**Kick-off: yard inspection robot**

Operators of substations and plant yards want their meter and hot-joint rounds done without sending someone in. We will build an unattended four-wheeled inspection robot with a pan-tilt camera head, 80 a year. It drives to stored points by day and night, reads meters, finds hot joints and returns to its dock.

**Where it goes.** Paved yards, at 1 m/s. Gates are 800 mm wide and dead-end aisles 1.0 m; it must turn round in them. Pipes cross at 1.2 m, and it must pass under them wherever the camera points. Ramps rise 12°, sills 30 mm. It must stop short of an open pit, whichever way it drives.

**What it sees.** The cameras look from at least 0.75 m above ground, all round, from 25° below level to 80° above. They return to a stored aim within 0.25° and hold it without power. Leave 0.5 kg for one more sensor on the head.

**Power.** 36 V, 8 hours a charge. The docks exist: three level contacts, 15 mm apart, the middle one 336 mm above ground, met in reverse.

**Weather.** Rain and dust to IP54, 0 to 40 °C.

**Safety.** After an emergency stop or a dead battery it must stand still on the ramp. Four people must be able to carry it, at most 20 kg each.

**Cost.** €25,000 ex works, sensors included. At this volume, large tools will not pay.

**Who makes it.** We are a mid-sized machinery builder with cutting, bending, welding, machining, painting and assembly. Regular suppliers cast, forge, mould, form, print, extrude, cut gears, wind springs, coat and make circuit boards.

The designer's answer:

**What the yard asks of the machine**

I budget 65 kg, or 638 N: 159 N a wheel, and 319 N when two wheels carry everything.

- Ramp start at 1 m/s²: (638 × sin 12° + 65) × 0.127 / 4 = 6.3 N m a wheel.
- Standing on the ramp: 4.2 N m a wheel.
- A 30 mm sill: the load acts √(127² − 97²) = 82 mm from the edge, so 159 × 0.082 = 13 N m with both front wheels on it, and up to 26 N m if one wheel climbs alone and takes half the weight.

**Design decisions**

1. **Turning in a 1.0 m aisle: every wheel steers.** With 386 mm wheelbase and 428 mm track, front steering at a mean 45° sends the outer wheel round a 1.43 m circle. Skid steering fits, but scrubbing the tyres sideways takes about 0.8 × 638 × 0.193 / 0.214 × 0.127 / 4 = 15 N m a wheel, more than twice the ramp. Four wheels that swing ±100° turn the robot on the spot and also drive it sideways.

2. **Wheel drive: a small fast motor with a reducer in the hub.** A direct hub motor would have to give the full 6.3 N m at walking pace. A 0.45 N m motor through 25:1 gives 0.45 × 25 × 0.9 = 10 N m, with 24 N m peak for sills, and 1.49 m/s on 254 mm tyres. A spring-applied brake of 0.6 N m on the rotor holds 15 N m at the wheel without power. Foam tyres cannot puncture.

3. **Steering: the kingpin stands over the tyre's middle.** The load then has no lever about the steering axis. Turning a standing tyre needs at most 0.8 × 319 × 0.037 = 9.4 N m; a 7 N m gearmotor through 51:17 teeth gives 20. A skid puts 255 N sideways at the ground, 0.30 m below the lower bearing: 77 N m, or 55 MPa in the 25 mm kingpin with its 14 mm bore. The reserve of 42CrMo4 for blows has to be worked out at the key seat, which leaves 1.5 mm of wall over the bore, with the nut's preload. The two tapered roller bearings take about 2 kN each. The milled 6061 leg and arm reach round the tyre. There are no springs: at 1 m/s they would add joints and cost for little gain.

4. **Seeing over things and under pipes: one head on a thin post.** The tilt axis is 867 mm up and the window centres 873. The head's farthest points, visor and wiper, swing at 163 mm, so the top reaches about 1,030 mm at most.

5. **The lidar goes between body and drum.** Above the head it would block the steep upward view. On the deck it sees ahead and to both sides; the pillars that carry the drum shade part of the rear, where two sonars help.

6. **Aim that stays put: the same worm box for pan and tilt.** A belt drive would need a brake and would stretch. A 50:1 worm at 40 % efficiency locks at rest, and a stepper running at 0.2 N m gives 0.2 × 50 × 0.4 = 4 N m. Tilt needs 0.6 N m for the spare 0.5 kg at 126 mm, and 2.3 N m if the head, estimated at 2.9 kg, balances 80 mm off its axis. Tooth play of 0.03 mm at 25 mm radius is 0.07°. Each output runs in two 25 × 37 bearings, 43 mm apart. Building one box twice serves the cost aim.

7. **Pits: eight laser sensors look out through the floor.** Two watch each wheel's path, one lengthwise and one sideways. The spots land 480 mm ahead of the tyre's contact lengthwise and at least 362 mm sideways. A stop from 1 m/s at 2 m/s², after 0.05 s, takes 300 mm.

8. **Frame: one flat floor carries everything.** A 6 mm laser-cut 6061 plate, 538 × 652 mm, takes steering units, electronics and shells. Two folded 3 mm walls and an 8 mm top form a tower over the battery and carry the mast. A welded frame would still need machined seats.

9. **Shells: vacuum-formed ABS in six large pieces.** Steel moulds for a hood over half a metre wide would never pay at 80 a year. Forming needs open shapes, so the lower body is four panels with foam in the seams. Printed nylon ribs, flanges and stays bonded behind them take screws from below.

10. **Windows lie in foam tape.** Nylon grows more than glass or germanium; 1 mm acrylic foam on both faces takes the movement and seals.

11. **Stopping does not depend on software.** One contact of the stop button opens the drive contactor. The other opens the 24 V rail that lifts the brakes and enables the drivers.

**How it is made**

- Milled or turned aluminium: legs, arms, steering housings, worm boxes, post, neck. Bearing seats are bored.
- Laser-cut and folded sheet: floor, tower, bulkhead, cradles, battery clamps.
- Nylon powder printing: head shells, drum stand, seam pieces, sensor pods. Complex shapes for 80 robots a year need no tool.
- Injection moulding: rims, wheel covers and hub caps only, at 320 a year each. They have draft, and the covers' gates are hidden inside.
- Turned and hobbed 42CrMo4: steering gears and pinions.
- Bought: motors, reducers, worm sets, bearings, 38.4 V 30 Ah battery, drivers, computer, lidar, cameras, tyres.

**Cables that must turn**

- Two leads a wheel pass down the kingpin's bore, with two slack turns above it, to sealed plugs behind a guard in the leg.
- A slip ring feeds the post, so pan is endless. A blind-mate plug joins post and head.

**Order of assembly**

1. Build the steering units, choose each bearing shim by measured end play, and bolt them to the floor.
2. Hang the legs with their wheel drives; lay in and plug the leads.
3. Fit drop sensors, tower, computer, drivers and boards.
4. Fit rear panel, fascia and side panels, then the hood.
5. Add deck, lidar, drum stand, pan unit and drum cover.
6. Lower the complete head onto the post; two screws hold it.
7. Raise the battery on its tray into its floating socket; fit the wheels.

For service, the head lifts off after two screws. The battery comes down after six screws and two latches, with the robot on a stand.

**Check against the brief**

- 800 mm gates: met, 548 mm driving straight and under 690 with wheels swung.
- Turning in 1.0 m: met, about 830 mm circle.
- 1.2 m pipes: met, 1,030 mm at the worst tilt.
- 1 m/s: met, 1.49 m/s.
- 12° ramp: met, 6.3 N m needed of 10 rated.
- 30 mm sill: taken squarely, the torque suffices, 13 of 24 N m, but the front tyres alone need a friction of 82 / 97 = 0.85, so the rear ones must push; grip to be tested. Taken by one wheel alone it can need 26 N m, more than the peak, so the other wheels must push with (26 − 24) / 0.097 = 21 N: to be tested.
- Stopping at a pit: met on paper straight ahead, back and sideways, once the robot has rolled as far as its spots reach; to be tested on wet ground. On a slant at 1 m/s the spots lie beside the path, and a straight edge may be seen only 480 × 362 / √(480² + 362²) = 289 mm ahead, short of the 300 mm stop. Slower slanted travel is not enough, as a narrow pit can slip between the spots. So the controller bars any slant or curve that takes a tyre off its spot's track, and the robot changes course by turning in place. Missed when it turns in place or sets off in a new direction, where the ground next to the tyres is still unseen: this needs sensors of its own, whose number and places have to be worked out.
- Camera height: met, 873 mm when level and 809 mm at 30° down. Range: met, endless pan, 30° down, 90° up.
- Meters and hot joints, day and night: the head has two cameras and a lamp, but what they resolve isn't shown; it has to be worked out from distances and sizes still to be asked of the buyer. Finding stored points and the dock: to be tested.
- Aim within 0.25°: gear play is 0.07°; the whole chain is to be tested. Holding without power: the worms lock at rest; creep under vibration to be tested.
- Spare 0.5 kg: 2.9 of 4 N m on the estimated head mass and balance; to be tested with the friction of the seals.
- 36 V and 8 hours: 0.9 × 1,152 Wh / 123 W = 8.4 h, without the sensors still to be added for pits and people; the mean power is an estimate to be tested.
- Dock: met as drawn, with rear strips at 321, 336 and 351 mm; how far loaded and worn tyres lower them has to be worked out.
- IP54 and 0 to 40 °C: to be tested.
- Standing on the ramp: met, 15 N m of brake against 4.2.
- Carrying: 65 / 4 = 16.3 of 20 kg each if the four floor handles share the budget evenly; the centre of mass and the load at each handle have to be worked out, then weighed.
- €25,000: not costed; all parts and work must be priced before release. Formed and printed shells, folded sheet and the repeated worm box serve it.

Unsprung legs are not made for a kerb at full speed. Whether they stand a 30 mm sill at 1 m/s stays open: the blow must be worked out, or the robot must slow down for sills. For sideways travel the legs must swing toward the middle, or they stand in the side beams. There is no bumper, and that I can't accept: 65 kg at 1 m/s can knock someone down. The safety of people in its way is missed. Before release it needs safety-rated detection of people, whichever way it drives, that opens both stop circuits; the 8 hours leave only 0.9 × 1,152 / 8 − 123 = 6.6 W for it and the added pit sensors together, or the battery must grow. Where the detection sits, and how far it must see to stop the robot in time, has to be worked out. The model still lacks the added pit sensors and the detection of people.

design.py (build123d, millimetres) builds the pieces and their assembly, and ends with product, the parts list, where each made piece names the folder of its shop programs. Part 1 of 6:

FILE: design.py
"""Four-wheeled inspection robot: four steered and driven wheels, a lidar, and a pan-tilt camera head."""

import math
from functools import cache

from build123d import *


# ---- Running gear. Wheel pieces lie along z, outward from the tyre's middle, with y up
TRACK, WHEELBASE = 428, 386
TYRE_R, TYRE_W, TYRE_SHOULDER, TREADS = 127, 74, 15, 40
RIM_R, RIM_SEAT, RIM_WALL, RIM_DRAFT, SPOKES, SPOKE_GAP = 92, 88, 3, 0.75, 8, 16
RIM_ROOT_R = RIM_WALL / 2  # in the inside corners of the rim
HUB_PILOT, HUB_BOLT_R, HUB_PLATE_D, HUB_PLATE_T = 20, 20, 68, 5
COVER = [(92, 37.2), (90, 41), (73, 50), (37, 54)]  # radius, height of the wheel cover
CAP_D, CAP_TOP, CAP_SCREW_R, TAB_W, TAB_R, TAB_SLOT, TAB_TURN = 74, 56, 27, 30, 45, 4.5, 67
COVER_T, CAP_ARM_DEPTH, CAP_SEAT = 2.6, 4.7, HUB_PLATE_T + 4
GATE_R, GATE_PAD_D, GATE_PAD_Z = 55, 4, 49  # the cover's sprue is cut back to a pad on its hollow side
CAP_INSIDE = [(0, CAP_TOP - 2.5), (CAP_D / 2 - 2.8, CAP_TOP - 2.5), (CAP_D / 2 - 2.6, COVER[-1][1] - CAP_ARM_DEPTH)]
LEG_W, LEG_OUT, LEG_IN = 80, -56, -82
ARM_W, ARM_T, ARM_Z, ARM_END = 70, 20, 261, -59
ARM_SCREWS, CHANNEL_W, LEG_CHANNEL, ARM_CHANNEL, ARM_HOLE = (-28, -14, 14, 28), 11, 16, 14, 20
REDUCER_D, REDUCER_PILOT = 92, 40
GUARD_W, GUARD_T, GUARD_FOOT = 72, 2, 38  # cover of the leg's cable channel
GUARD_BOLTS = [(x, y) for x in (-28, 28) for y in (47, 115)]  # their heads lie on the leg's inner face
SCRAPER_W, SCRAPER_LIP, SCRAPER_DROP, SCRAPER_BOLTS, SCRAPER_THREAD = 80, 48, 13, [(0, -29), (0, 29)], 10  # its lips end 3 off the tread
GROMMET_Y, GROMMET_T, GROMMET_SQUEEZE, LEAD_GRIP, DRAIN = REDUCER_D / 2, 4, 0.9, 0.15, 1  # the reducer's face squeezes the grommet, and a slit above it drains the channel
LEG_LEADS = [(2, -67, 5), (-2, -60, 3)]  # motor lead and signal lead in the grommet: across, depth, diameter
LEG_PLUGS = [(5, 12, 56), (-8, 8, 44)]  # their in-line connectors: across, diameter, mated length
PLUG_POCKET, PLUG_Y, PLUG_DEPTH, CLIP_PITCH = (30, 80), 90, LEG_OUT - LEG_CHANNEL / 2, 22
FLAT_PLUGS, FLAT_PLUG_T, FLAT_PLUG_R, FLAT_PLUG_Z = [(9, 90), (4, 0)], 2.8, (10, 16), -123.5  # of signal lead and brake, in the encoder: width, angle
STATOR_D, STATOR_Z, STATOR_L, ROTOR_BORE = 50, -68, 23, 13.5
ROTOR_BEARINGS, ROTOR_SEAT, WAVE_H = (-66, -98), 22.01, 1  # both outer rings slide in H7 seats, and a wave washer preloads them
CAN_D, CAN_END, CAN_WEB, MOTOR_CAP_D, MOTOR_CAP_R, MOTOR_END = 72, -110, -101, 66, 4, -130
CAN_BOLT_R, BRAKE_BOLT_R, BRAKE_L = 28.5, 18, 16
LEAD_WAY, LEAD_WAY_D, LEAD_R, LEAD_SLOT = (0, 25), 14, 29, (12, 5.5)  # the leg passes the stator's plug, and the can the flat plug of the signal lead
CAN_SCREW_SEAT, CAP_PITCH, LEG_HOLE, PILOT_DEPTH, CHANNEL_ENDS, LEG_SCREW_SEAT = 4.5, 1, 18, 2, (16, 151), 7
ARM_PILOT_DEPTH, ARM_SLOT_DEPTH, ARM_SCREW_SEAT, ARM_THREAD = 3.5, 8.5, 8, 16
ROTOR_FLATS, FLAT = ((-56, -40), (-117, -103)), 3.5

# ---- Steering: z from the top of the floor, x outward from the kingpin
FLOOR_Z, FLOOR_T = 302, 6
STEER_M, STEER_TEETH, PINION_TEETH, STEER_BACKLASH = 1.5, 51, 17, 0.08
STEER_CENTRES = STEER_M * (STEER_TEETH + PINION_TEETH) / 2
STEER_FACE, STEER_HUB_D, PINION_FACE, PINION_HUB, PINION_HUB_D, PINION_BORE = (17, 29), 31, (16, 30), 8, 20, 10
PINION_KEY_W, PINION_KEYWAY_TO = 3, 6.4  # DIN 6885 key for a 10 shaft
STEER_HALF, STEER_H, STEER_LID_T, STEER_BOSS_D, STEER_BOSS_H = 45, 32, 18, 60, 11
STEER_POCKET_D, STEER_POCKET_Z, PINION_POCKET_D, PINION_POCKET_Z = 82, 14, 32, 6
STEER_BEARINGS, STEER_BEARING_W, STEER_SEAT, STEER_SHOULDER = (-4, 35), 15, 47, 42  # two 32005 tapered roller bearings, back to back
STOP_R, STOP_PIN, STOP_PIN_L, STOP_SLOT_W, STOP_SLOT_Z, STOP_SWING = 30, 6, 20, 7, 8.5, 102  # a pin in the gear ends the steering at 103 degrees each way
STEER_BOLTS = [(x, y) for x in (-35, 35) for y in (-35, 35)]
STEER_DOWELS, STEER_DOWEL_DEPTH, LID_RELIEF_D, LID_RELIEF_DEPTH = [(-53, -29), (-53, 29)], 8.5, 7, 8  # the lid has a hole for the first, and a slot under a counterbore for the second
GEARMOTOR_D, GEARMOTOR_Z, GEARMOTOR_L, GEARMOTOR_PILOT, GEARMOTOR_BOLT_R = 42, 39, 105, 25, 17.5
KINGPIN_FLANGE, KINGPIN_FLANGE_T, KINGPIN_PILOT, KINGPIN_BORE, KINGPIN_BOLT_R = 58, 9, 30, 14, 22  # the bore passes the motor lead's 12 socket first, then the 8 socket beside that lead
SHAFT_D, NUT_PITCH, RELIEF_D = 25, 1.5, 22.7  # seats of 32005 and 6805 bearings, thread of a KM5 nut
KEY_W, KEY_H, KEY_L, KEY_DEPTH, KEYWAY_TO, STEER_KEY_Z = 8, 7, 16, 4, 15.8, 23  # DIN 6885 key for a 25 shaft
ENCODER_H, NUT_H, READER_R = 8, 7, 31.5

# ---- Worm box, the same for pan and tilt: output along z, worm along x
WORM_M, WHEEL_TEETH, WORM_D, WHEEL_FACE, WORM_BACKLASH, WORM_HALF = 1, 50, 14, 9, 0.03, 7  # 0.07 degrees of play
WORM_LEAD = math.pi * WORM_M
WORM_CENTRES = (WORM_M * WHEEL_TEETH + WORM_D) / 2
BOX_X, BOX_Y, BOX_Z, BOX_POCKET_D, BOX_POCKET_Z = 36, (-38, 63), (-21, 25), 56, 16
BOX_SEAT, BOX_SHOULDER, RING_SHOULDER, BOX_BEARINGS, BOX_LID_D = 37, 33, 28.8, (-25, 18), 70
BOX_MOUNTS, BOX_FEET, BOX_PILOT = [(-30, -32), (30, -32), (0, 49)], [(x, z) for x in (-14, 14) for z in (-8, 8)], 12
WORM_BEARINGS, WORM_SEAT, WORM_WAY, WORM_COLLAR, SHIM_T = (-22, 29.5), 24.01, 19.5, 15, 0.5  # a 698 at the tip, a 6901 at the neck
SLEEVE_D, SLEEVE_L, STEPPER_SHAFT, STEPPER_SHAFT_L = 8, 17, 5, 20
MOTOR_PLATE, MOTOR_PLATE_T, MOTOR_PLATE_BOLTS, MOTOR_PLATE_DOWELS = (61, 42), 3, [(x, y) for x in (-25.5, 26) for y in (-13, 13)], [(-25.5, 0), (26, 0)]
BOX_GROOVE, BOX_GROOVE_DEPTH = (45, 56), 2  # it centres the carrier of the pan seal
TILT_RANGE, TILT_OVERRUN, TILT_PIN_TURN, TILT_PIN_Z, TILT_PIN_L, TILT_PIN_R, TILT_STOP_R = (-90, 30), 1, 120, 28.3, 40, 35, 32  # a cross pin in the shaft meets two dowels
NEMA_W, NEMA_L, NEMA_HOLES, NEMA_PILOT = 42, 34, 31, 22  # NEMA 17 face
TILT_END, TILT_BOLT_R, TILT_PILOT, TILT_THREAD, TILT_DOWEL = 42, 8.5, 10, 8.1, (0, -8.5)

# ---- Body
WALL, GLUE = 3, 0.2
SKIRT_Z, SIDE_X, BAND_X, LIP_Y, LEDGE = 292, 267, 274, -333, 10
REAR_Y, REAR_R = 322, 100
NOSE_R, LIP_R, TAPER_Y, TAPER = 38, 55, -130, 8
NOSE = [(286, -321, 0), (308, -321, 0), (328, -323, 0), (348, -329, 0), (368, -335, 0), (388, -340, 0.7), (406, -342, 1.7),
        (421, -339, 2.7), (433, -332, 3.5), (442, -321, 4.1), (449, -305, 4.6), (455, -287, 5), (462, -266, 5.4)]  # height, front, side drawn in
CREASE = [(-345, 318), (-282, 329), (-162, 356), (-72, 371), (30, 379), (140, 382), (240, 380), (340, 377)]  # y, top of the lower band
HOOD = [(-349, 253, 404, 441, 22, 1), (-277, 259.5, 418, 458, 25, 6), (-205, 262.8, 433, 475, 27, 11), (-133, 263.5, 444, 488, 29, 12), (-61, 263.2, 452, 497, 30, 8),
        (11, 263, 455, 501, 30, 3), (83, 263, 456, 502, 30, 0.5), (155, 263, 456, 502, 30, 0)]  # y, half width inside, seam, roof, shoulder, crown
TAIL_Y = 227
BEAD, BEAD_H, HOOD_DRAFT, LAP = 3, 5, 3, 2
HOOD_FRONT, TONGUE_Y, TONGUE_ROOT, TONGUE_TIP, TONGUE_R = -315, -341, 110, 80, 45
HOOD_GAP_Y = HOOD_FRONT - 0.5
NOSE_GASKET, NOSE_GASKET_R = [(0, 442.5), (248.5, 440.5), (251, 412), (258.3, 412), (255.5, 418), (254.7, 446.7), (200, 447.4), (120, 448.8), (60, 450.7), (0, 451.2)], 22.5  # across, height
GASKET_W, GASKET_H, GASKET_SQUEEZE, NOSE_GASKET_T = 6, 6, 1.8, 8
JOINT_X, SEAM = 244, 2  # the lower body is formed as four panels
SEAM_GASKET_T, SEAM_LAND, FLOOR_GAP, FLOOR_GASKET_T, FLOOR_GASKET_H = 3, 8, 2, 3, 5  # the panels squeeze both foams by a third
SEAM_PIN, SEAM_PIN_L, SEAM_PIN_X, SEAM_PIN_Y = 6, 140, 236, {-1: -294, 1: 261}  # a bolt ties the two panels of each front (-1) and rear (1) corner to each other and to the floor
FLANGE_W, FLANGE_T, FLANGE_TOP, FLANGE_STEP, HEEL = 15, 4, 446, 408, 21
RUNNER_X, RUNNER_H, CLEAT_LAND = 260, 20, 1.5
EYE_R, EYE_H, EYE_Z, EYE_PITCH, EYE_PLAY, EYE_SLIDE, EYE_LEAD_IN = 8, 10, 306, {-1: 40, 1: 52}, 0.3, 3, 1.2
STRIP_TURN, STRIP_W, STRIP_T = 36, 10, 2.6
STRIP_RELIEF, STRIP_RELIEF_Z = 0.5, (305, 335)  # room over the ledge of the band
STRIP = [(21, 292), (18, 308), (13, 328), (9, 352), (9, 374), (15, 395), (27, 414)]  # across the corner, height
PANEL_W, PANEL_H, PANEL_R, PANEL_Y, PANEL_Z, PANEL_LEAN, DIFFUSER_T = 170, 48, 8, -335, 368, 15.5, 3
SLOT_X, SLOT_W, SLOT_Z, SLOT_H = 214, 18, 363, 57
DECK_Y, DECK_A, DECK_B, DECK_FULL, DECK_EGG, DECK_Z, DECK_T = 7, 122, 182, 2.7, 0.1, 526, 3
MOUND, MOUND_BLEND = [(0, 2, 0), (52, 98, 18)], 45  # below the deck, spread, shift
ANTENNA, ANTENNA_D, ANTENNA_L, HOOD_SCREW = (169, 229), 20, 237, (205, 257)
ANTENNA_HOLE, HOOD_HOLE, ANTENNA_PLATE_W, ANTENNA_PLATE_T = 16.5, 5, 56, 3  # for an N bulkhead and M4
ANTENNA_SEAL, ANTENNA_CORD, ANTENNA_GROOVE = 17, 1.5, 1.15  # O-ring in the antenna's foot
N_THREAD, N_PITCH, N_LENGTH = 15.875, 25.4 / 24, 20  # 5/8-24 UNEF of an N connector; 11 of it stay free for the plug
HOOD_STAY, STAY_PAD, STAY_W, STAY_T = (194, -259), 44, 24, 4  # the nose of the hood is drawn down from under the floor
HANGER_Y, HANGER_Z, HANGER_W, HANGER_T, READER_HOLES = -203, 158, 94, 3, [(x, z) for x in (-40, 40) for z in (170, 230)]

# ---- Frame and electrics
TOWER_X, TOWER_Y, TOWER_L, TOWER_T, TOWER_FLANGE, TOWER_TOP_T = 88, 15, 240, 3, 27, 8
TOWER_TOP = DECK_Z - DECK_T - WALL
TOWER_H = TOWER_TOP - TOWER_TOP_T - FLOOR_Z
TOWER_FOOT_X, TOWER_HEAD_X, TOWER_FEET, TOWER_HEADS = 106, 70, (-105, -35, 35, 105), (-70, 0, 70)
SPACER_W, SPACER_Y = 164, (-60, 152)
BATTERY = (160, 260, 130)
BATTERY_Z, PAD, PAD_GAP = FLOOR_Z - FLOOR_T, (60, 40, 7), 5
HATCH, TRAY_LAP, TRAY_W, TRAY_T, TRAY_SCREWS = [(172, 268), (126, 316)], 10, 210, 5, (-120, 0, 120)  # the battery comes out downward, on its tray
CLAMP_W, CLAMP_T, CLAMP_FLANGE, CLAMP_HOLES = 120, 3, 22, (-45, 45)
SOCKET_Y, SOCKET_Z, SOCKET_H, SOCKET_EARS = 159, 372, 20, 36  # the pack plugs itself in as it rises
BRIDGE_Y, BRIDGE_W, BRIDGE_T, BRIDGE_X, BRIDGE_FOOT, BRIDGE_HOLE = 163, 26, 2, 67, 92, 84
HANDLE_HOLES, HANDLE_SPAN, HANDLE_H, HANDLE_FOOT_T, TRAY_HANDLE_X, FLOOR_HANDLE_X = 180, 150, 38, 4, 55, 236
END_HANDLES = (-275, 283)  # with those at the sides, four grips stand round the centre of mass
LATCH_Y, LATCH_HOLES = 60, [(17, -12), (17, 12)]  # two latches carry the tray while its screws are out
COMB_AT, COMB_H, COMB_T, COMB_SEAT, COMB_REACH, COMB_FEET, COMB_SLOTS = (180, 134), 62, 6, 40, 19, (-46, 46), [(-30, 5), (-10, 3), (10, 3), (30, 5)]  # it grips the four cables of a corner
SHELF_Z, SHELF_L, SHELF_T, SHELF_FLANGE, SHELF_HOLES = 440, 210, 2, 24, (-80, 80)
COMPUTER, COMPUTER_HOLES = (140, 200, 55), (120, 186)
DRIVER, DRIVER_HOLES, DRIVERS = (90, 112, 36), (80, 102), [(180, -66), (-180, -66), (180, 66), (-180, 66)]
MODULE, MODULE_HOLES, MODULE_Y, MODULE_Z = (100, 70), (90, 60), 58, 392
POWER_BOARD, POWER_HOLES, POWER_Y, BOARD_T, BOARD_LIFT = (170, 80), (160, 70), -248, 1.6, 8
LIGHT_BOARD, LIGHT_WINDOW, LIGHT_HOLES, LIGHT_DEPTH = (152, 34), (131, 27), (-71, 71), 20
CONTACTOR, CONTACTOR_AT, FUSE, FUSE_AT, IMU, IMU_AT = (76, 44, 58), (-60, 215), (76, 26, 28), (60, 215), (60, 40, 20), (0, 268)
LOGIC_FUSE, LOGIC_FUSE_AT = (60, 22, 22), (-86, 258)
BRACKET_W, BRACKET_T, BRACKET_TOE, BRACKET_TIP, BRACKET_TOP, BRACKET_BOLTS = 30, 4, 238, 250, 442, [(251, -9), (251, 9)]
SIDE_BRACKETS, BULKHEAD_FOOT, BULKHEAD_HOLE = (-115, 0, 115), 28, 19
BULKHEAD_W, BULKHEAD_T, BULKHEAD_H, BULKHEAD_HOLES = 334, 3, 143, (-140, -100, 100, 140)  # it backs the switches and the charge contacts
RELEASE_X, SONAR_D, SONAR_X, SONAR_Z, FLOOR_SONARS = -148, 18, 65, 400, [(-60, -304), (50, 252)]
END_PODS, SIDE_PODS, DROP_TILT = [(140, -268), (145, 268)], [(178, -297), (204, 288)], 54  # two drop sensors watch each wheel's path: one lengthwise, one sideways
DROP_SENSOR, DROP_SETBACK, DROP_BEAM, DROP_WINDOW = (11, 22, 20), 16, 8, (24, 18)
POD_BASE, POD_T, POD_BOLTS = (-26, 17), 3, [(-8, -19), (-8, 19)]
LAMP_FEET, POD_FOOT_Y, FOOT_T = [(-103, -306), (103, -306)], -285, 7
BUTTON_X, BUTTON_Z, BUTTON_HOLE, FAN, FAN_HOLES, FAN_Z = 110, 420, 22.5, 60, 50, 420  # 22 mm panel holes
VENT_D, FILTER_T, OUTLET = 56, 8, (108, -170)  # air goes in at the rear and out through the floor
PANEL_SEAL_T, PANEL_SEAT, FLOOR_SEAT = 2, 1.3, 1.7  # a rubber washer under each head, and the gap that it fills: the formed panel comes out thinner than drawn
CONTACT_Z, CONTACT_BLOCK, CONTACT, CONTACT_PITCH, CONTACT_HOLES = 336, (130, 52), (110, 10, 3), 15, (-42, 42)
CONTACT_OUT, CONTACT_ROOM = 24, (100, 42)  # the strips stand 4 beyond the stop button, and meet the dock first
CONTACT_WEB, CONTACT_SLEEVE_D, CONTACT_SLEEVE_L, CONTACT_COLLAR = 5, 7, 7, 10
CABLE_LUG_T, CABLE_LUG_L, CABLE_LUG_H, CONE_WASHER_T = 0.8, 8, 10, 0.6  # M3 cable lug and DIN 6796 washer
READER_LEAD, GLAND_D, GLAND_PITCH, HOOD_POST_D, HOOD_POST_THREAD = (-62, -176), 12, 1.5, 12, 12
POWER_PLUGS = {"front right": (-48, -26), "rear right": (-16, -26), "rear left": (16, -26), "front left": (48, -26), "plus": (32, 22), "minus": (14, 22), "logic in": (-52, 26), "logic out": (-14, 26),
               "precharge": (-72, -24)}
CONTROL_PLUGS = {name: (32.5 - 13 * i, 27) for i, name in enumerate(["12 V", "computer", "stop", "contactor", "fan", "inertial"])}
CONTROL_PLUGS |= {name: (32 - 16 * i, -27) for i, name in enumerate(["lamp", "left range", "right range", "tag reader", "drivers"])}
CONTROL_PLUGS |= {"precharge": (-42, 13), "sonars": (-42, -14), "battery": (-42, 0)}

# ---- Lidar bay and drum
LIDAR_D, LIDAR_H, LIDAR_BAND, LIDAR_PINS = 103, 72, (15, 53), 88.9  # 1/4-20 thread and two dowels
LIDAR_LEAD, LIDAR_LEAD_D = (0, -25), 16
LIDAR_SEAL, LIDAR_CORD, LIDAR_SEAL_AT, LIDAR_GROOVE_W, LIDAR_GROOVE = 45, 1.5, (0, -14.5), 2.4, 1.15  # an O-ring round its lead and its screw
DRUM_Y, DRUM_A, DRUM_B, DRUM_Z, DRUM_TOP, DRUM_R, STAND_Z = 37, 111, 133, 616, 744, 28, 602
DRUM_DRAFT, STAND_TOP = 1.2, DRUM_Z - 0.1
BREATHER_D, BREATHER_TURN, BREATHER_RISE = 4, 14, 30  # on the left shoulder of the drum
PILLAR, PILLAR_TURN, ARCH_R = (34, 112), -23, 10
THIN_POST, THIN_POST_PIN = (24, 104), 6  # the pins at its ends locate the pan unit on the lidar's deck
CABLE_WAY, CABLE_WAY_D = (51, 121), 20  # through each hollow pillar; it passes an RJ45 or M12 plug
STAND_POSTS, STAND_POST_D, POST_TUBE_BORE = [(k * x, y) for k in (1, -1) for x, y in ((70, 112), (46, 140))], 12, 6
PLATE_Z, PLATE_T, PAN_Z, PAN_TURN, PAN_POST_D = 615, 8, 703, -60, 10
RING_ROTOR = 12
RING_Z, RING_BOLT_R, STOOL_EARS, PAN_DRIVER, PAN_DRIVER_Y = 656, 17.5, 31, (96, 50, 24), -40
DRUM_SCREWS, DRUM_SCREW_Z = (72, 108), 630
PAN_Y, POST_D = 71, 60
SEAL_D, SEAL_W, SEAL_LEAD_IN = 72, 7, (2, 3.5)  # shaft seal 60 x 72 x 7, and the cone on the post that it slides over
CARRIER_D, CARRIER_T, COLLAR_D, COLLAR_GASKET, COLLAR_GASKET_T = 110, 4, 78, (74.8, 87), 6
POST_HOLE = COLLAR_D + 3
POST_BORE, POST_FLOOR, POST_PASSAGE, POST_SCREW_TURNS, CONNECTOR_H, PLUG_D = 51, 40, 13, (60, 120), 16, 21
HEAD_SOCKET_D, HEAD_SOCKET_T, HEAD_SOCKET_PILOT, HEAD_SOCKET_BOLT_R = 36, 3, 2.5, 13.5
PLUG_NOSE, PLUG_DIP, PLUG_KEY, PLUG_FLANGE, PLUG_FLANGE_T, PLUG_TAB, PLUG_THREAD, PLUG_FLOAT = 14, 8, 2, 27, 2, 4, 18, 0.6
HOLDER_Z, HOLDER_SCREW_L, CLOCK_SLOT_W = (-16, -4), 8, 4.1
NECK_Z, NECK_BORE, NECK_ROOF, NECK_SPIGOT, NECK_WINDOW, NECK_WINDOW_Z = 772, 41, 13, 20, 16, 22  # the head lifts off here, after two screws at the rear
NECK_SEALS = [(-4, 48, 1.5), (10, 56, 2.5)]  # O-rings toward the post and toward the shields: height, bore, cord

# ---- Head: from the tilt axis
TILT_Z, HEAD_R, FACE_Y, BROW_R, BROW_Z, CHIN_Z = 867, 98, -140, 53, 25, -19
HEAD_X, HEAD_TAPER, BARREL, SIDE_CAP_T = 155, 0.09, 18, 4
WINDOW_X, WINDOW_Z, WINDOW_W, WINDOW_H, WINDOW_R, GLASS_Y, GLASS_T, APERTURE = 92, 6, 99, 110, 25, -126, 3, 64
FRAME_T, BEZEL_T, VISOR, BEZEL_CHIN_R, BEZEL_CHIN_Z = 2.5, 3.5, 26, 50, -3
TAPE_T, TAPE_W = 1, 12  # double-sided acrylic foam tape on both faces of a window lets frame and bezel grow and shrink
WINDOW_SEAT_Y, BEZEL_Y = GLASS_Y + GLASS_T + TAPE_T, GLASS_Y - TAPE_T
LAMP_Z, LAMP_Y, LAMP_D, LAMP_L, LAMP_BORE, HUMP_R = 61, -117, 46, 16, 64, 40
HUMP_BLEND, HUMP_START, HUMP_SLOPE = 20, 38, 29
THROAT_W, THROAT_Y = 64, -121
HEAD_LAP, LAP_ROOM, HEAD_GASKET_T, HEAD_GAP = 5, 1.5, 1.5, 1  # the rear shell runs on under the front one; every seam has a foam strip, squeezed by a third
THROAT_SEAL_X, THROAT_SEAL_T, THROAT_SEAL_ENDS, THROAT_SEAL_BAR, THROAT_SEAL_JOINT = (33.2, 36.4), 2, (205, 385), 3.5, 267  # across; angles about the tilt axis, from the rear
WIPER_Z, WIPER_HUB, WIPER_W, WIPER_ELBOW, WIPER_TIP, SADDLE_X, WIPER_SWEEP = 9, 26, 14, (-35, -40), -104, -85, 40
WIPER_TIP_W, SADDLE_DROP = 7, 13
WIPER_T, BLADE_R, BLADE_L, BLADE_PARK = 8.5, 92, 54, 23  # the blade lies along a radius, and turns back outside the view of the lens
BLADE_SECTION, BLADE_ROOT, HOLDER_W = [(0.9, 0), (0.9, 3.6), (0.3, 5), (0.25, 6.3)], 6, 4.4  # half of the lip, whose root stands 6 off the glass
LEAF_AT, LEAF_W, LEAF_T, LEAF_ROOT, LEAF_L, LEAF_R, LEAF_BEND, LEAF_FREE, LEAF_HOLES = (-51, -37), 7, 0.3, 17, 39, 1.5, 17, 5.5, (-13, -6)  # it presses with 0.7 N
SLITS, SLIT_Z, SLIT_L, DASHES = (-112, -22, 56), -50, 22, [(-133, 5, 6), (-84, 3, 32), (-6, 0, 30), (58, -2, 24)]  # y, z, length
TILT_DRUM_R, TILT_DRUM_X, TILT_DRUM_T, TILT_LEAD = 93.5, 37.5, 2.5, (51, -29)
CRADLE_T, CRADLE_SHELF, CRADLE_X, CRADLE_Y, LUGS = 3, -24, 122, (-112, -30), [(-15, 82), (-80, 60), (-15, -82)]
CAMERA_HOLES, CAP_SCREWS = [(-16, -90), (16, -90), (0, -45)], (96, 40, -40, -96, -140)
HEAD_BOARD, HEAD_BOARD_AT = (70, 36, 14), (-45, 36)

PRESS, DOWEL_HOLE, SMALL_DOWEL_HOLE, STOP_PIN_HOLE = 0.016, 3.98, 2.98, 5.98  # tight bearing seats and dowel holes are N7, shafts under pressed rings k5
DOWEL_SLOT_ROOM = (1, 0.02)  # along and across: a dowel in a slot only keeps a piece from turning
DIAMOND = (5.8, 3.4)  # diagonals of the rhombus that is ground on the head of a 4 diamond pin
PITCH = {3: 0.5, 4: 0.7, 5: 0.8, 6: 1}
CLEAR = {3: 3.4, 4: 4.5, 5: 5.5, 6: 6.6}
COUNTERBORE = {4: 7.5, 6: 11}
SUNK = {3: 6.8, 4: 9.1}  # countersinks for ISO 10642 heads
LOW = (Align.CENTER, Align.CENTER, Align.MIN)
HIGH = (Align.CENTER, Align.CENTER, Align.MAX)
X, Y, Z = Vector(1, 0, 0), Vector(0, 1, 0), Vector(0, 0, 1)


# ======== Small tools of the drawing
def at(x=0, y=0, z=0, way=Z):
    """A place whose z looks that way."""
    return Plane((x, y, z), z_dir=way).location


def ring(r, n, start=0):
    return [(r * math.cos(a), r * math.sin(a)) for a in (math.radians(start + 360 * k / n) for k in range(n))]


def corners(w, h):
    return [(a * w / 2, b * h / 2) for a in (-1, 1) for b in (-1, 1)]


def pair(x, *rest):
    return [(x, *rest), (-x, *rest)]


def on(points, z, way=Z):
    return [at(x, y, z, way) for x, y in points]


def block(x0, x1, y0, y1, z0, z1):
    return Solid.make_box(x1 - x0, y1 - y0, z1 - z0, Plane((x0, y0, z0)))


def stepped(z, *rows, edge=0.5, bore=False):
    """The line (radius, z) of a turned piece from rows (diameter, up to z), with every outer corner chamfered."""
    k, line = -1 if bore else 1, []
    for i, (d, to) in enumerate(rows):
        rises = [(d - rows[j][0]) / 2 * k if 0 <= j < len(rows) else 9 for j in (i - 1, i + 1)]
        a, b = (min(edge, max(rise, 0)) for rise in rises)
        line += [(d / 2 - k * a, z), (d / 2, z + a), (d / 2, to - b), (d / 2 - k * b, to)]
        z = to
    return [p for p, q in zip(line, [None, *line]) if not q or math.dist(p, q) > 1e-6]


def turned(outside, inside=None):
    with BuildPart() as p:
        with BuildSketch(Plane.XZ):
            Polygon(*outside, *(inside[::-1] if inside else [(0, outside[-1][1]), (0, outside[0][1])]), align=None)
        revolve(axis=Axis.Z)
    return p.part


def tube(d, bore, z0, z1, edge=0.3):
    return turned(stepped(z0, (d, z1), edge=edge), stepped(z0, (bore, z1), edge=edge, bore=True) if bore else None)


@cache
def drilled(d, depth):
    """A blind hole with the drill's point."""
    return turned([(0.01, -depth - d / 2 * math.tan(math.radians(20))), (d / 2, -depth), (d / 2, 0)])


@cache
def tapped(d, depth):
    """A blind thread, drilled three pitches deeper."""
    core, floor = (d - PITCH[d]) / 2, -depth - 3 * PITCH[d]
    return turned([(0.01, floor - core * math.tan(math.radians(20))), (core, floor), (core, -depth), (d / 2, -depth), (d / 2, 0)])


@cache
def seat(d, depth, edge=0.5):
    """A bore with its lead-in."""
    return turned([(d / 2, -depth), (d / 2, -edge), (d / 2 + edge, 0)][:3 if edge else 2])


def cut(tool, places):
    with Locations(*places):
        add(tool, mode=Mode.SUBTRACT)


def bent(line, t, width):
    """Sheet along a middle line in x and z, bent square to an inside radius of one thickness, as wide as given along y."""
    points = [Vector(*p) for p in line]
    normals = [(b - a).normalized().cross(Z) for a, b in zip(points, points[1:])]
    mitres = [normals[0], *(a + b for a, b in zip(normals, normals[1:])), normals[-1]]
    with BuildPart() as p:
        with BuildSketch(Plane.XZ) as s:
            Polygon(*(q + m * t / 2 for q, m in zip(points, mitres)), *[q - m * t / 2 for q, m in zip(points, mitres)][::-1], align=None)
            for q, m, a, b in zip(points[1:], mitres[1:], normals, normals[1:]):
                for k in (1, -1):
                    fillet(s.vertices().sort_by_distance(q + m * k * t / 2)[0], 2 * t if a.cross(b).Z * k > 0 else t)
        extrude(amount=width / 2, both=True)
    return p.part


def gear_face(module, teeth, backlash):
    """Involute teeth of 20 degrees, one of them on +x."""
    pitch = module * teeth / 2
    base, root, tip = pitch * math.cos(math.radians(20)), pitch - 1.25 * module, pitch + module
    inv = lambda r: math.tan(a := math.acos(min(base / r, 1))) - a
    half = lambda r: (math.pi * module / 2 - backlash) / (2 * pitch) + inv(pitch) - inv(r)
    polar = lambda r, a: Vector(r * math.cos(a), r * math.sin(a))
    foot, edges = max(base, root + 0.3 * module), []
    toe = half(foot) + 0.2 * module / root
    for k in range(teeth):
        a, step = 2 * math.pi * k / teeth, 2 * math.pi / teeth
        for side in (-1, 1):
            edges.append(Edge.make_spline([polar(r, a + side * half(r)) for r in (foot + (tip - foot) * f for f in (0, 0.15, 0.4, 0.7, 1))]))
            edges.append(Edge.make_line(polar(root, a + side * toe), polar(foot, a + side * half(foot))))
        edges.append(Edge.make_three_point_arc(polar(tip, a - half(tip)), polar(tip, a), polar(tip, a + half(tip))))
        edges.append(Edge.make_line(polar(root, a + toe), polar(root, a + step - toe)))
    return Face(Wire(edges))


@cache
def keyway():
    return block(0, KEYWAY_TO, -KEY_W / 2, KEY_W / 2, -50, 50)


@cache
def key_seat():
    with BuildPart() as p:
        with BuildSketch(Plane.YZ.offset(SHAFT_D / 2 - KEY_DEPTH)):
            SlotOverall(KEY_L, KEY_W, rotation=90)
        extrude(amount=KEY_H)
    return p.part


def dowel_slot(place, d=3, centre=(0, 0)):
    """It points at the fit that centres the piece, so that the dowel's distance from there is free."""
    away = Vector(place) - Vector(centre)
    with BuildSketch() as s:
        with Locations(place):
            SlotOverall(*(d + room for room in DOWEL_SLOT_ROOM), rotation=math.degrees(math.atan2(away.Y, away.X)))
    return s.sketch


def diamond_pin(shank, length):
    """Its head bears on two lands that face along x, so that its distance from a round dowel along y is free."""
    x, y = (diagonal / 2 for diagonal in DIAMOND)
    with BuildPart() as p:
        add(tube(4, 0, 0, length, edge=0.4))
        with BuildSketch(Plane.XY.offset(shank)):
            Circle(2 * x)
            Polygon((x, 0), (0, y), (-x, 0), (0, -y), align=None, mode=Mode.SUBTRACT)
        extrude(amount=length, mode=Mode.SUBTRACT)
    return p.part


# ======== Wheel
HUB_BOLTS, CAP_BOLTS = ring(HUB_BOLT_R, 6), ring(CAP_SCREW_R, 3, 90)
COVER_GATE = (*ring(GATE_R, 1, TAB_TURN - 90)[0], GATE_PAD_Z)


def rim_line(z):
    """The radius of the rim's drafted seat."""
    return RIM_SEAT - (z + TYRE_W / 2 - RIM_WALL) * math.tan(math.radians(RIM_DRAFT))


def make_tyre():
    half, flange = TYRE_W / 2, RIM_WALL - TYRE_W / 2
    with BuildPart() as p:
        with BuildSketch(Plane.XZ) as s:
            Polygon((rim_line(flange) + 0.1, flange), (RIM_R + 0.5, flange), (RIM_R + 0.5, -half), (TYRE_R, -half), (TYRE_R, half), (rim_line(half) + 0.1, half), align=None)
            fillet(s.vertices().group_by(Axis.X)[-1], TYRE_SHOULDER)
            fillet(s.vertices().sort_by_distance((RIM_SEAT, flange))[0], RIM_ROOT_R + 0.5)  # heel of the bead
            with Locations((TYRE_R, -15), (TYRE_R, 0), (TYRE_R, 15)):
                Rectangle(5, 2.5, mode=Mode.SUBTRACT)
        revolve(axis=Axis.Z)
        grooves = [Pos(TYRE_R - 1, 0, k * 31) * Solid.make_box(12, 4, 14, Plane((-6, -2, -7))) for k in (1, -1)]
        grooves += [Rot(0, 0, 180 / TREADS * (k > 0)) * Pos(TYRE_R, 0, k * 7.5) * Rot(k * 30, 0, 0) * Solid.make_box(4, 2.5, 18, Plane((-2, -1.25, -9))) for k in (1, -1)]
        add([Rot(0, 0, 360 * i / TREADS) * g for i in range(TREADS) for g in grooves], mode=Mode.SUBTRACT)
    return p.part


def rim_pockets():
    """The room between the twin ribs on the inner side, up to the web."""
    hub, barrel, mouth = REDUCER_D / 2 + 2, RIM_SEAT - RIM_WALL, -28
    with BuildPart() as p:
        with BuildSketch(Plane.XY.offset(mouth)) as s:
            Circle(barrel - 0.3)
            Circle(hub + 2.2, mode=Mode.SUBTRACT)
            with PolarLocations(66, SPOKES):
                with Locations((0, SPOKE_GAP / 2), (0, -SPOKE_GAP / 2)):
                    Rectangle(42, 2, mode=Mode.SUBTRACT)
                Rectangle(2, SPOKE_GAP, mode=Mode.SUBTRACT)
            fillet(s.vertices(), RIM_ROOT_R + 1)
            Circle(hub)
        extrude(amount=-RIM_WALL - mouth, taper=RIM_DRAFT)
        fillet(p.edges().group_by(Axis.Z)[-1], RIM_ROOT_R)
        with Locations((0, 0, -TYRE_W / 2)):
            Cone(barrel + 0.4, barrel - 0.3, mouth + TYRE_W / 2, align=LOW)
    return p.part


def make_rim():
    half, flange = TYRE_W / 2, RIM_WALL - TYRE_W / 2
    with BuildPart() as p:
        add(turned([(RIM_R, -half), (RIM_R, flange), (RIM_SEAT, flange), (rim_line(half), half), (RIM_SEAT - 3.3, half), (RIM_SEAT - 3.8, 0)], [(HUB_PILOT / 2, -half), (HUB_PILOT / 2, 0)]))
        fillet([p.edges().filter_by(GeomType.CIRCLE).sort_by_distance((RIM_SEAT, 0, z))[0] for z in (flange, 0)], RIM_ROOT_R)
        add(rim_pockets(), mode=Mode.SUBTRACT)
        with Locations(*HUB_BOLTS):
            Hole(CLEAR[5] / 2)
    return p.part


def make_hub_plate():
    with BuildPart() as p:
        Cylinder(HUB_PLATE_D / 2, HUB_PLATE_T, align=LOW)
        Hole(HUB_PILOT / 2 + 0.3)
        with Locations(*HUB_BOLTS):
            Hole(CLEAR[5] / 2)
        with Locations(*CAP_BOLTS):
            Hole(1.5)
    return p.part


def cover_line(depth):
    """The wheel cover's cone from the middle outward, that far under its face."""
    return [(r - 0.5 * depth * (r > 80), max(z - depth, COVER[0][1])) for r, z in COVER[::-1]]


def dish(top, bottom):
    return turned(cover_line(bottom), cover_line(top))


def tab_slots(play):
    """Three U-shaped slots, which leave three tabs in the cover."""
    with BuildPart() as p:
        with BuildSketch(Plane.XY.offset(30)):
            with PolarLocations(TAB_R + 40, 3, 90 + TAB_TURN):
                RectangleRounded(80 - 2 * play, TAB_W - 2 * play, 5)
                RectangleRounded(80 - 2 * (TAB_SLOT - play), TAB_W - 2 * (TAB_SLOT - play), 2, mode=Mode.SUBTRACT)
            Circle(RIM_R - 5 - play, mode=Mode.INTERSECT)
        extrude(amount=30)
    return p.part


def make_wheel_cover():
    with BuildPart() as p:
        add(dish(0, COVER_T))
        add(tab_slots(0), mode=Mode.SUBTRACT)
        with Locations(COVER_GATE):
            Cylinder(GATE_PAD_D / 2, COVER_T / 2, align=LOW)
    return p.part


def cap_well():
    """The drafted way down to one screw of the cap."""
    return turned([(CLEAR[3] / 2, HUB_PLATE_T), (CLEAR[3] / 2, CAP_SEAT), (3, CAP_SEAT), (3.5, CAP_TOP)])


def make_hub_cap():
    with BuildPart() as arms:
        with BuildSketch(Plane.XY.offset(30)):
            with PolarLocations(58, 3, 90 + TAB_TURN):
                Rectangle(60, TAB_W + 4)
            Circle(CAP_D / 2 + 4)
            Circle(RIM_R - 5.3, mode=Mode.INTERSECT)
        extrude(amount=30)
        add(dish(COVER_T + 0.1, CAP_ARM_DEPTH), mode=Mode.INTERSECT)
    with BuildPart() as p:
        r, foot = CAP_D / 2, CAP_INSIDE[-1][1]
        add(turned([(r, foot), (r, foot + 2), (r - 0.2, foot + 2), (r - 0.35, CAP_TOP - 1), (r - 1.5, CAP_TOP)], [*CAP_INSIDE[::-1], (0, CAP_TOP)]))
        add([arms.part, dish(0.5, 3.5) & tab_slots(0.25)])
        with Locations(*on(CAP_BOLTS, HUB_PLATE_T)):
            Cone(4.9, 5.5, CAP_TOP - HUB_PLATE_T - 1, align=LOW)
        cut(cap_well(), on(CAP_BOLTS, 0))
    return p.part


# ======== Leg and wheel drive
LEG_TOP = ARM_Z + ARM_T - TYRE_R
CAN_BOLTS = ring(CAN_BOLT_R, 4, 45)
LEG_BORES = [(CAN_D, LEG_IN, LEG_IN + PILOT_DEPTH, 0.5), (STATOR_D + 0.04, LEG_IN + PILOT_DEPTH, STATOR_Z, 0.5), (STATOR_D - 4, STATOR_Z, ROTOR_BEARINGS[0], 0),
             (ROTOR_SEAT, ROTOR_BEARINGS[0], ROTOR_BEARINGS[0] + 6, 0.5)]  # for can, stator, winding and 6900 bearing: diameter, mouth, floor, lead-in


def leg_outline():
    with BuildSketch() as s:
        Circle(LEG_W / 2)
        Rectangle(LEG_W, LEG_TOP, align=(Align.CENTER, Align.MIN))
        fillet(s.vertices().group_by(Axis.Y)[-1], 4)
    return s.sketch


def leg_channel():
    with BuildSketch(Plane.XY.offset(LEG_OUT)) as s:
        with Locations((0, sum(CHANNEL_ENDS) / 2)):
            SlotOverall(CHANNEL_ENDS[1] - CHANNEL_ENDS[0], CHANNEL_W, rotation=90)
    return s.sketch


def plug_pocket():
    with BuildSketch(Plane.XY.offset(LEG_OUT)) as s:
        with Locations((0, PLUG_Y)):
            RectangleRounded(*PLUG_POCKET, 6)
    return s.sketch


def make_leg():
    with BuildPart() as p:
        extrude(Pos(0, 0, LEG_IN) * leg_outline(), LEG_OUT - LEG_IN, dir=Z)
        for d, mouth, floor, edge in LEG_BORES:
            cut(seat(d, floor - mouth, edge), [at(z=mouth, way=-Z)])
        cut(seat(REDUCER_PILOT, PILOT_DEPTH), [at(z=LEG_OUT)])
        Hole(LEG_HOLE / 2, 100)
        add(block(-LEG_W, LEG_W, LEG_TOP - ARM_T, LEG_TOP + 1, ARM_END, 0), mode=Mode.SUBTRACT)  # rebate for the arm
        extrude(leg_channel(), LEG_CHANNEL, dir=-Z, mode=Mode.SUBTRACT)
        extrude(plug_pocket(), LEG_CHANNEL, dir=-Z, mode=Mode.SUBTRACT)
        with Locations(*on(CAN_BOLTS + GUARD_BOLTS, LEG_OUT)):
            Hole(CLEAR[4] / 2)
        with Locations((*LEAD_WAY, LEG_OUT)):
            Hole(LEAD_WAY_D / 2)
        with Locations(*on([(x, LEG_TOP - ARM_T / 2) for x in ARM_SCREWS], LEG_IN, -Z)):
            CounterBoreHole(CLEAR[6] / 2, COUNTERBORE[6] / 2, LEG_SCREW_SEAT)
    return p.part


def make_cable_guard():
    """It shields the leg's channel and the plugs from the tyre."""
    with BuildPart() as p:
        with BuildSketch():
            with Locations((0, GUARD_FOOT)):
                RectangleRounded(GUARD_W, ARM_Z - TYRE_R - GUARD_FOOT, 2, align=(Align.CENTER, Align.MIN))
            Circle(REDUCER_D / 2 + DRAIN, mode=Mode.SUBTRACT)
            with Locations(*GUARD_BOLTS):
                Circle(2.7, mode=Mode.SUBTRACT)  # M4 clinch nuts
        extrude(amount=GUARD_T)
    return p.part


SCRAPER_LINE = [(-SCRAPER_LIP, -SCRAPER_DROP), (-SCRAPER_LIP, -GUARD_T / 2), (SCRAPER_LIP, -GUARD_T / 2), (SCRAPER_LIP, -SCRAPER_DROP)]
SCRAPER_X = LEG_OUT + GUARD_T + SCRAPER_W / 2


def make_scraper():
    """Under the arm: it shuts the arm's channel, and its lips keep stones and fingers out of the gap over the tyre."""
    with BuildPart() as p:
        add(bent(SCRAPER_LINE, GUARD_T, SCRAPER_W))
        with Locations(*((y, SCRAPER_X - x) for x, y in SCRAPER_BOLTS)):
            Hole(CLEAR[4] / 2, GUARD_T)
    return p.part


def make_lead_grommet():
    """It seals the motor's room round both leads, between the leg and the reducer's face."""
    # The knife cuts through which the cables are laid in are not drawn
    with BuildPart() as p:
        with BuildSketch():
            with Locations((0, LEG_OUT - LEG_CHANNEL / 2)):
                RectangleRounded(CHANNEL_W + 2 * GROMMET_SQUEEZE, LEG_CHANNEL + 2 * GROMMET_SQUEEZE, 0.5)
            for x, depth, d in LEG_LEADS:
                with Locations((x, depth)):
                    Circle((d - LEAD_GRIP) / 2, mode=Mode.SUBTRACT)
        extrude(amount=GROMMET_T)
    return p.part


def make_plug_clip():
    """It holds both connectors in the leg's pocket; water drains past its corners."""
    with BuildPart() as p:
        with BuildSketch() as s:
            Rectangle(PLUG_POCKET[0] + 2 * GROMMET_SQUEEZE, LEG_CHANNEL + 2 * LEAD_GRIP)
            chamfer(s.vertices(), 4)
            for x, d, _ in LEG_PLUGS:
                with Locations((x, 0)):
                    Circle((d - LEAD_GRIP) / 2, mode=Mode.SUBTRACT)
        extrude(amount=GROMMET_T)
    return p.part


def inline_connector(d, length):
    """Plug and socket, mated, along z from their joint."""
    half, boot, nose = length / 2, d - 4, d - 3
    return (turned(stepped(-half, (boot, 6 - half), (d, 0), (nose, 10))),
            turned(stepped(0, (d, half - 6), (boot, half)), [(nose / 2, 0), (nose / 2, 10.2), (0, 10.2), (0, half)]))


def arm_outline():
    with BuildSketch() as s:
        Circle(ARM_W / 2)
        Rectangle(-ARM_END, ARM_W, align=(Align.MAX, Align.CENTER))
    return s.sketch


KINGPIN_BOLTS = ring(KINGPIN_BOLT_R, 4, 45)


def make_leg_arm():
    with BuildPart() as p:
        extrude(arm_outline(), ARM_T, dir=Z)
        cut(seat(KINGPIN_PILOT, ARM_PILOT_DEPTH), [at(z=ARM_T)])
        Hole(ARM_HOLE / 2)
        add(block(ARM_END - 1, 0, -CHANNEL_W / 2, CHANNEL_W / 2, 0, ARM_CHANNEL), mode=Mode.SUBTRACT)
        with Locations(*on(KINGPIN_BOLTS, 0, -Z)):
            CounterBoreHole(CLEAR[6] / 2, COUNTERBORE[6] / 2, ARM_SCREW_SEAT)
        extrude(Pos(0, 0, ARM_T) * dowel_slot((KINGPIN_BOLT_R, 0), 4), ARM_SLOT_DEPTH, dir=-Z, mode=Mode.SUBTRACT)
        cut(tapped(6, ARM_THREAD), [at(ARM_END, y, ARM_T / 2, -X) for y in ARM_SCREWS])
        cut(tapped(4, SCRAPER_THREAD), on(SCRAPER_BOLTS, 0, -Z))
    return p.part


ROTOR_SHAFT = stepped(-121, (7.97, -100), (10 + PRESS / 2, ROTOR_BEARINGS[1] + 6), (ROTOR_BORE, ROTOR_BEARINGS[0]), (10 + PRESS / 2, -59), (8 + PRESS, -40), edge=0.4)


def make_rotor_shaft():
    with BuildPart() as p:
        add(turned(ROTOR_SHAFT))
        add([block(FLAT, 5, -5, 5, ROTOR_FLATS[0][0], -39), block(FLAT, 5, -5, 5, -122, ROTOR_FLATS[1][1])], mode=Mode.SUBTRACT)
    return p.part


CAN_OUT = stepped(CAN_END, (CAN_D - 0.04, LEG_IN + 2))

CAN_IN = stepped(CAN_END, (MOTOR_CAP_D, CAN_WEB), (18, ROTOR_BEARINGS[1] - WAVE_H), (ROTOR_SEAT, ROTOR_BEARINGS[1] + 6), (STATOR_D + 0.4, LEG_IN + 2), bore=True)
BRAKE_BOLTS = ring(BRAKE_BOLT_R, 3, 30)


def lead_slot():
    with BuildSketch(Plane.XY.offset(CAN_WEB)) as s:
        with Locations((0, LEAD_R)):
            SlotOverall(*LEAD_SLOT)
    return s.sketch


def make_motor_can():
    with BuildPart() as p:
        add(turned(CAN_OUT, CAN_IN))
        with Locations(*on(CAN_BOLTS, CAN_WEB, -Z)):
            CounterBoreHole(CLEAR[4] / 2, COUNTERBORE[4] / 2, CAN_SCREW_SEAT, 30)
        with Locations(*on(BRAKE_BOLTS, CAN_WEB, -Z)):
            Hole(1.5, 9)
        extrude(lead_slot(), 30, dir=Z, mode=Mode.SUBTRACT)
    return p.part


MOTOR_CAP_OUT = [(MOTOR_CAP_D / 2, MOTOR_END), (MOTOR_CAP_D / 2, CAN_WEB - 0.7), (MOTOR_CAP_D / 2 - 0.7, CAN_WEB)]
MOTOR_CAP_IN = [(0, MOTOR_END), (0, MOTOR_END + 2.5), (MOTOR_CAP_D / 2 - 2.5, MOTOR_END + 2.5), (MOTOR_CAP_D / 2 - 2.5, CAN_WEB)]


def make_motor_cap():
    with BuildPart() as p:
        add(turned(MOTOR_CAP_OUT, MOTOR_CAP_IN))
        fillet(p.edges().filter_by(GeomType.CIRCLE).sort_by(Axis.Z)[0], MOTOR_CAP_R)
    return p.part


def d_bore(d, flat, z0, z1):
    return tube(d, 0, z0, z1, edge=0) - block(flat, d, -d, d, z0, z1)


def make_reducer_housing():
    with BuildPart() as p:
        add(turned(stepped(LEG_OUT - 2, (REDUCER_PILOT - 0.04, LEG_OUT), (REDUCER_D, -12), edge=0.8), stepped(LEG_OUT - 2, (14.2, -46), (63.1, -12), edge=0, bore=True)))
        with Locations(*on(CAN_BOLTS, LEG_OUT, -Z)):
            Hole(2, 11)
    return p.part


def make_reducer_output():
    with BuildPart() as p:
        add(turned(stepped(-45.9, (63, -RIM_WALL), (HUB_PILOT - 0.1, 4))))
        add(tube(14.2, 0, -46, -33.9, edge=0), mode=Mode.SUBTRACT)
        with Locations(*on(HUB_BOLTS, -RIM_WALL)):
            Hole(2.5, 11)
    return p.part


def make_reducer_sun():
    return tube(14, 0, LEG_OUT + 0.5, -34) - d_bore(8, FLAT + 0.03, LEG_OUT, -39)


def make_brake():
    with BuildPart() as p:
        add(turned(stepped(CAN_WEB - BRAKE_L, (44, CAN_WEB)), stepped(CAN_WEB - BRAKE_L, (12.2, -109.1), (28.2, -103.9), (12.2, CAN_WEB), edge=0, bore=True)))
        with Locations(*on(BRAKE_BOLTS, CAN_WEB)):
            Hole(CLEAR[3] / 2)
    return p.part


def make_wave_washer():
    """It clings in the bearing's seat."""
    with BuildPart() as p:
        with BuildSketch(Plane.XZ):
            with BuildLine():
                low, high = (Spline([(5 * i, lift + (WAVE_H - 0.05) * (i % 2)) for i in range(-3, 4)]) for lift in (-0.1, 0.15))
                Line(low @ 0, high @ 0)
                Line(low @ 1, high @ 1)
            make_face()
        extrude(amount=12, both=True)
        add(tube(ROTOR_SEAT + 0.04, 17, -2, 3, edge=0), mode=Mode.INTERSECT)
    return p.part


def make_brake_disc():
    """Its hub slides on the flat of the shaft, so that it centres itself between armature and plate."""
    return turned(stepped(-115, (12, -109), (28, -104), edge=0)) - d_bore(8, FLAT + 0.03, -116, -103)


def flat_plug(width, angle):
    return Rot(0, 0, angle) * block(*FLAT_PLUG_R, -width / 2, width / 2, FLAT_PLUG_Z - FLAT_PLUG_T / 2, FLAT_PLUG_Z + FLAT_PLUG_T / 2)


def make_wheel_encoder():
    """It stands on the brake's back, under the same screws, and passes two cores of the signal lead on to the brake."""
    with BuildPart() as p:
        add(turned(stepped(-126, (28, -120), (44, -117)), [(0, -126), (0, -124.5), (7, -124.5), (7, -117)]))
        with Locations(*on(BRAKE_BOLTS, -117)):
            Hole(CLEAR[3] / 2)
        add([flat_plug(*size) for size in FLAT_PLUGS], mode=Mode.SUBTRACT)  # sockets
    return p.part


# ======== Steering
KINGPIN_Z = ARM_Z + ARM_T - FLOOR_Z
LID_TOP = STEER_H + STEER_LID_T
KINGPIN_RELIEF = (LID_TOP + 6, LID_TOP + 9)
KINGPIN_OUT = stepped(KINGPIN_Z - 3, (KINGPIN_PILOT - 0.04, KINGPIN_Z), (KINGPIN_FLANGE, KINGPIN_Z + KINGPIN_FLANGE_T), (32, STEER_BEARINGS[0]), (SHAFT_D, KINGPIN_RELIEF[0]), (RELIEF_D, KINGPIN_RELIEF[1]), (SHAFT_D, LID_TOP + 17))
KINGPIN_IN = stepped(KINGPIN_Z - 3, (KINGPIN_BORE, LID_TOP + 17), edge=1, bore=True)


def make_kingpin():
    with BuildPart() as p:
        add(turned(KINGPIN_OUT, KINGPIN_IN))
        cut(key_seat(), [at(z=STEER_KEY_Z)])
        with Locations(*on(KINGPIN_BOLTS, KINGPIN_Z, -Z)):
            Hole(3, KINGPIN_FLANGE_T)
        with Locations(at(KINGPIN_BOLT_R, 0, KINGPIN_Z, -Z)):
            Hole(DOWEL_HOLE / 2, KINGPIN_FLANGE_T)
    return p.part


def steer_outline():
    with BuildSketch() as s:
        h = STEER_HALF
        Polygon((h, -h), (h, h), (-h, h), (-STEER_CENTRES - 27, 20), (-STEER_CENTRES - 27, -20), (-h, -h), align=None)
        fillet(s.vertices(), 10)
    return s.sketch


def stop_slot():
    with BuildSketch() as s:
        with BuildLine(mode=Mode.PRIVATE):
            arc = CenterArc((0, 0), STOP_R, -STOP_SWING, 2 * STOP_SWING)
        SlotArc(arc, STOP_SLOT_W)
    return s.sketch


def make_steering_housing():
    with BuildPart() as p:
        extrude(steer_outline(), STEER_H, dir=Z)
        add(turned([(STEER_BOSS_D / 2 - 0.6, -STEER_BOSS_H), (STEER_BOSS_D / 2 - 0.1, 0.5 - STEER_BOSS_H), (STEER_BOSS_D / 2 - 0.1, 0)]))
        cut(seat(STEER_SEAT - PRESS, STEER_BOSS_H + STEER_BEARINGS[0] + STEER_BEARING_W), [at(z=-STEER_BOSS_H, way=-Z)])
        with Locations((0, 0, STEER_H)):
            CounterBoreHole(STEER_SHOULDER / 2, STEER_POCKET_D / 2, STEER_H - STEER_POCKET_Z)
        with Locations((-STEER_CENTRES, 0, PINION_POCKET_Z)):
            Cylinder(PINION_POCKET_D / 2, STEER_H, align=LOW, mode=Mode.SUBTRACT)
        extrude(Pos(0, 0, STOP_SLOT_Z) * stop_slot(), STEER_H, dir=Z, mode=Mode.SUBTRACT)
        with Locations(*STEER_BOLTS):
            Hole(2.5)
        cut(drilled(DOWEL_HOLE, STEER_DOWEL_DEPTH), on(STEER_DOWELS, STEER_H))
    return p.part


GEARMOTOR_BOLTS = [(x - STEER_CENTRES, y) for x, y in ring(GEARMOTOR_BOLT_R, 4, 45)]
READER_BOLTS = ring(READER_R, 4, 45)[::3]


def lid_slot():
    return dowel_slot(STEER_DOWELS[1], 4, STEER_DOWELS[0])


def make_steering_lid():
    with BuildPart() as p:
        extrude(Pos(0, 0, STEER_H) * steer_outline(), STEER_LID_T, dir=Z)
        cut(seat(STEER_SEAT - PRESS, LID_TOP - STEER_BEARINGS[1]), [at(z=LID_TOP)])
        Hole(STEER_SHOULDER / 2)
        cut(seat(GEARMOTOR_D + 2, LID_TOP - GEARMOTOR_Z), [at(-STEER_CENTRES, 0, LID_TOP)])
        cut(seat(GEARMOTOR_PILOT, 10), [at(-STEER_CENTRES, 0, GEARMOTOR_Z)])
        with Locations(*on(GEARMOTOR_BOLTS, STEER_H, -Z)):
            CounterSinkHole(CLEAR[3] / 2, SUNK[3] / 2, counter_sink_angle=90)
        with Locations(*STEER_BOLTS):
            Hole(CLEAR[5] / 2)
        with Locations(STEER_DOWELS[0]):
            Hole(2)
        extrude(lid_slot(), LID_TOP, dir=Z, mode=Mode.SUBTRACT)
        with Locations(at(*STEER_DOWELS[1], LID_TOP)):
            Hole(LID_RELIEF_D / 2, LID_RELIEF_DEPTH)
        cut(tapped(3, 8), on(READER_BOLTS, LID_TOP))
    return p.part


# Hub and shim lie between the bearings' cones, and the lock nut clamps them and the encoder ring solid at 60 N m. The shim sets the preload:
# the end play is measured over the thickest of the set, and the one that is thinner by that play and 0.03 more goes in under the upper cone
STEER_HUB_TOP = STEER_BEARINGS[1] - SHIM_T
STEER_GEAR_HUB = stepped(STEER_BEARINGS[0] + STEER_BEARING_W, (STEER_HUB_D, STEER_FACE[0] - 2), (42, STEER_FACE[1] + 2), (STEER_HUB_D, STEER_HUB_TOP), edge=0.3)
STEER_GEAR_IN = stepped(STEER_BEARINGS[0] + STEER_BEARING_W, (SHAFT_D, STEER_HUB_TOP), bore=True)
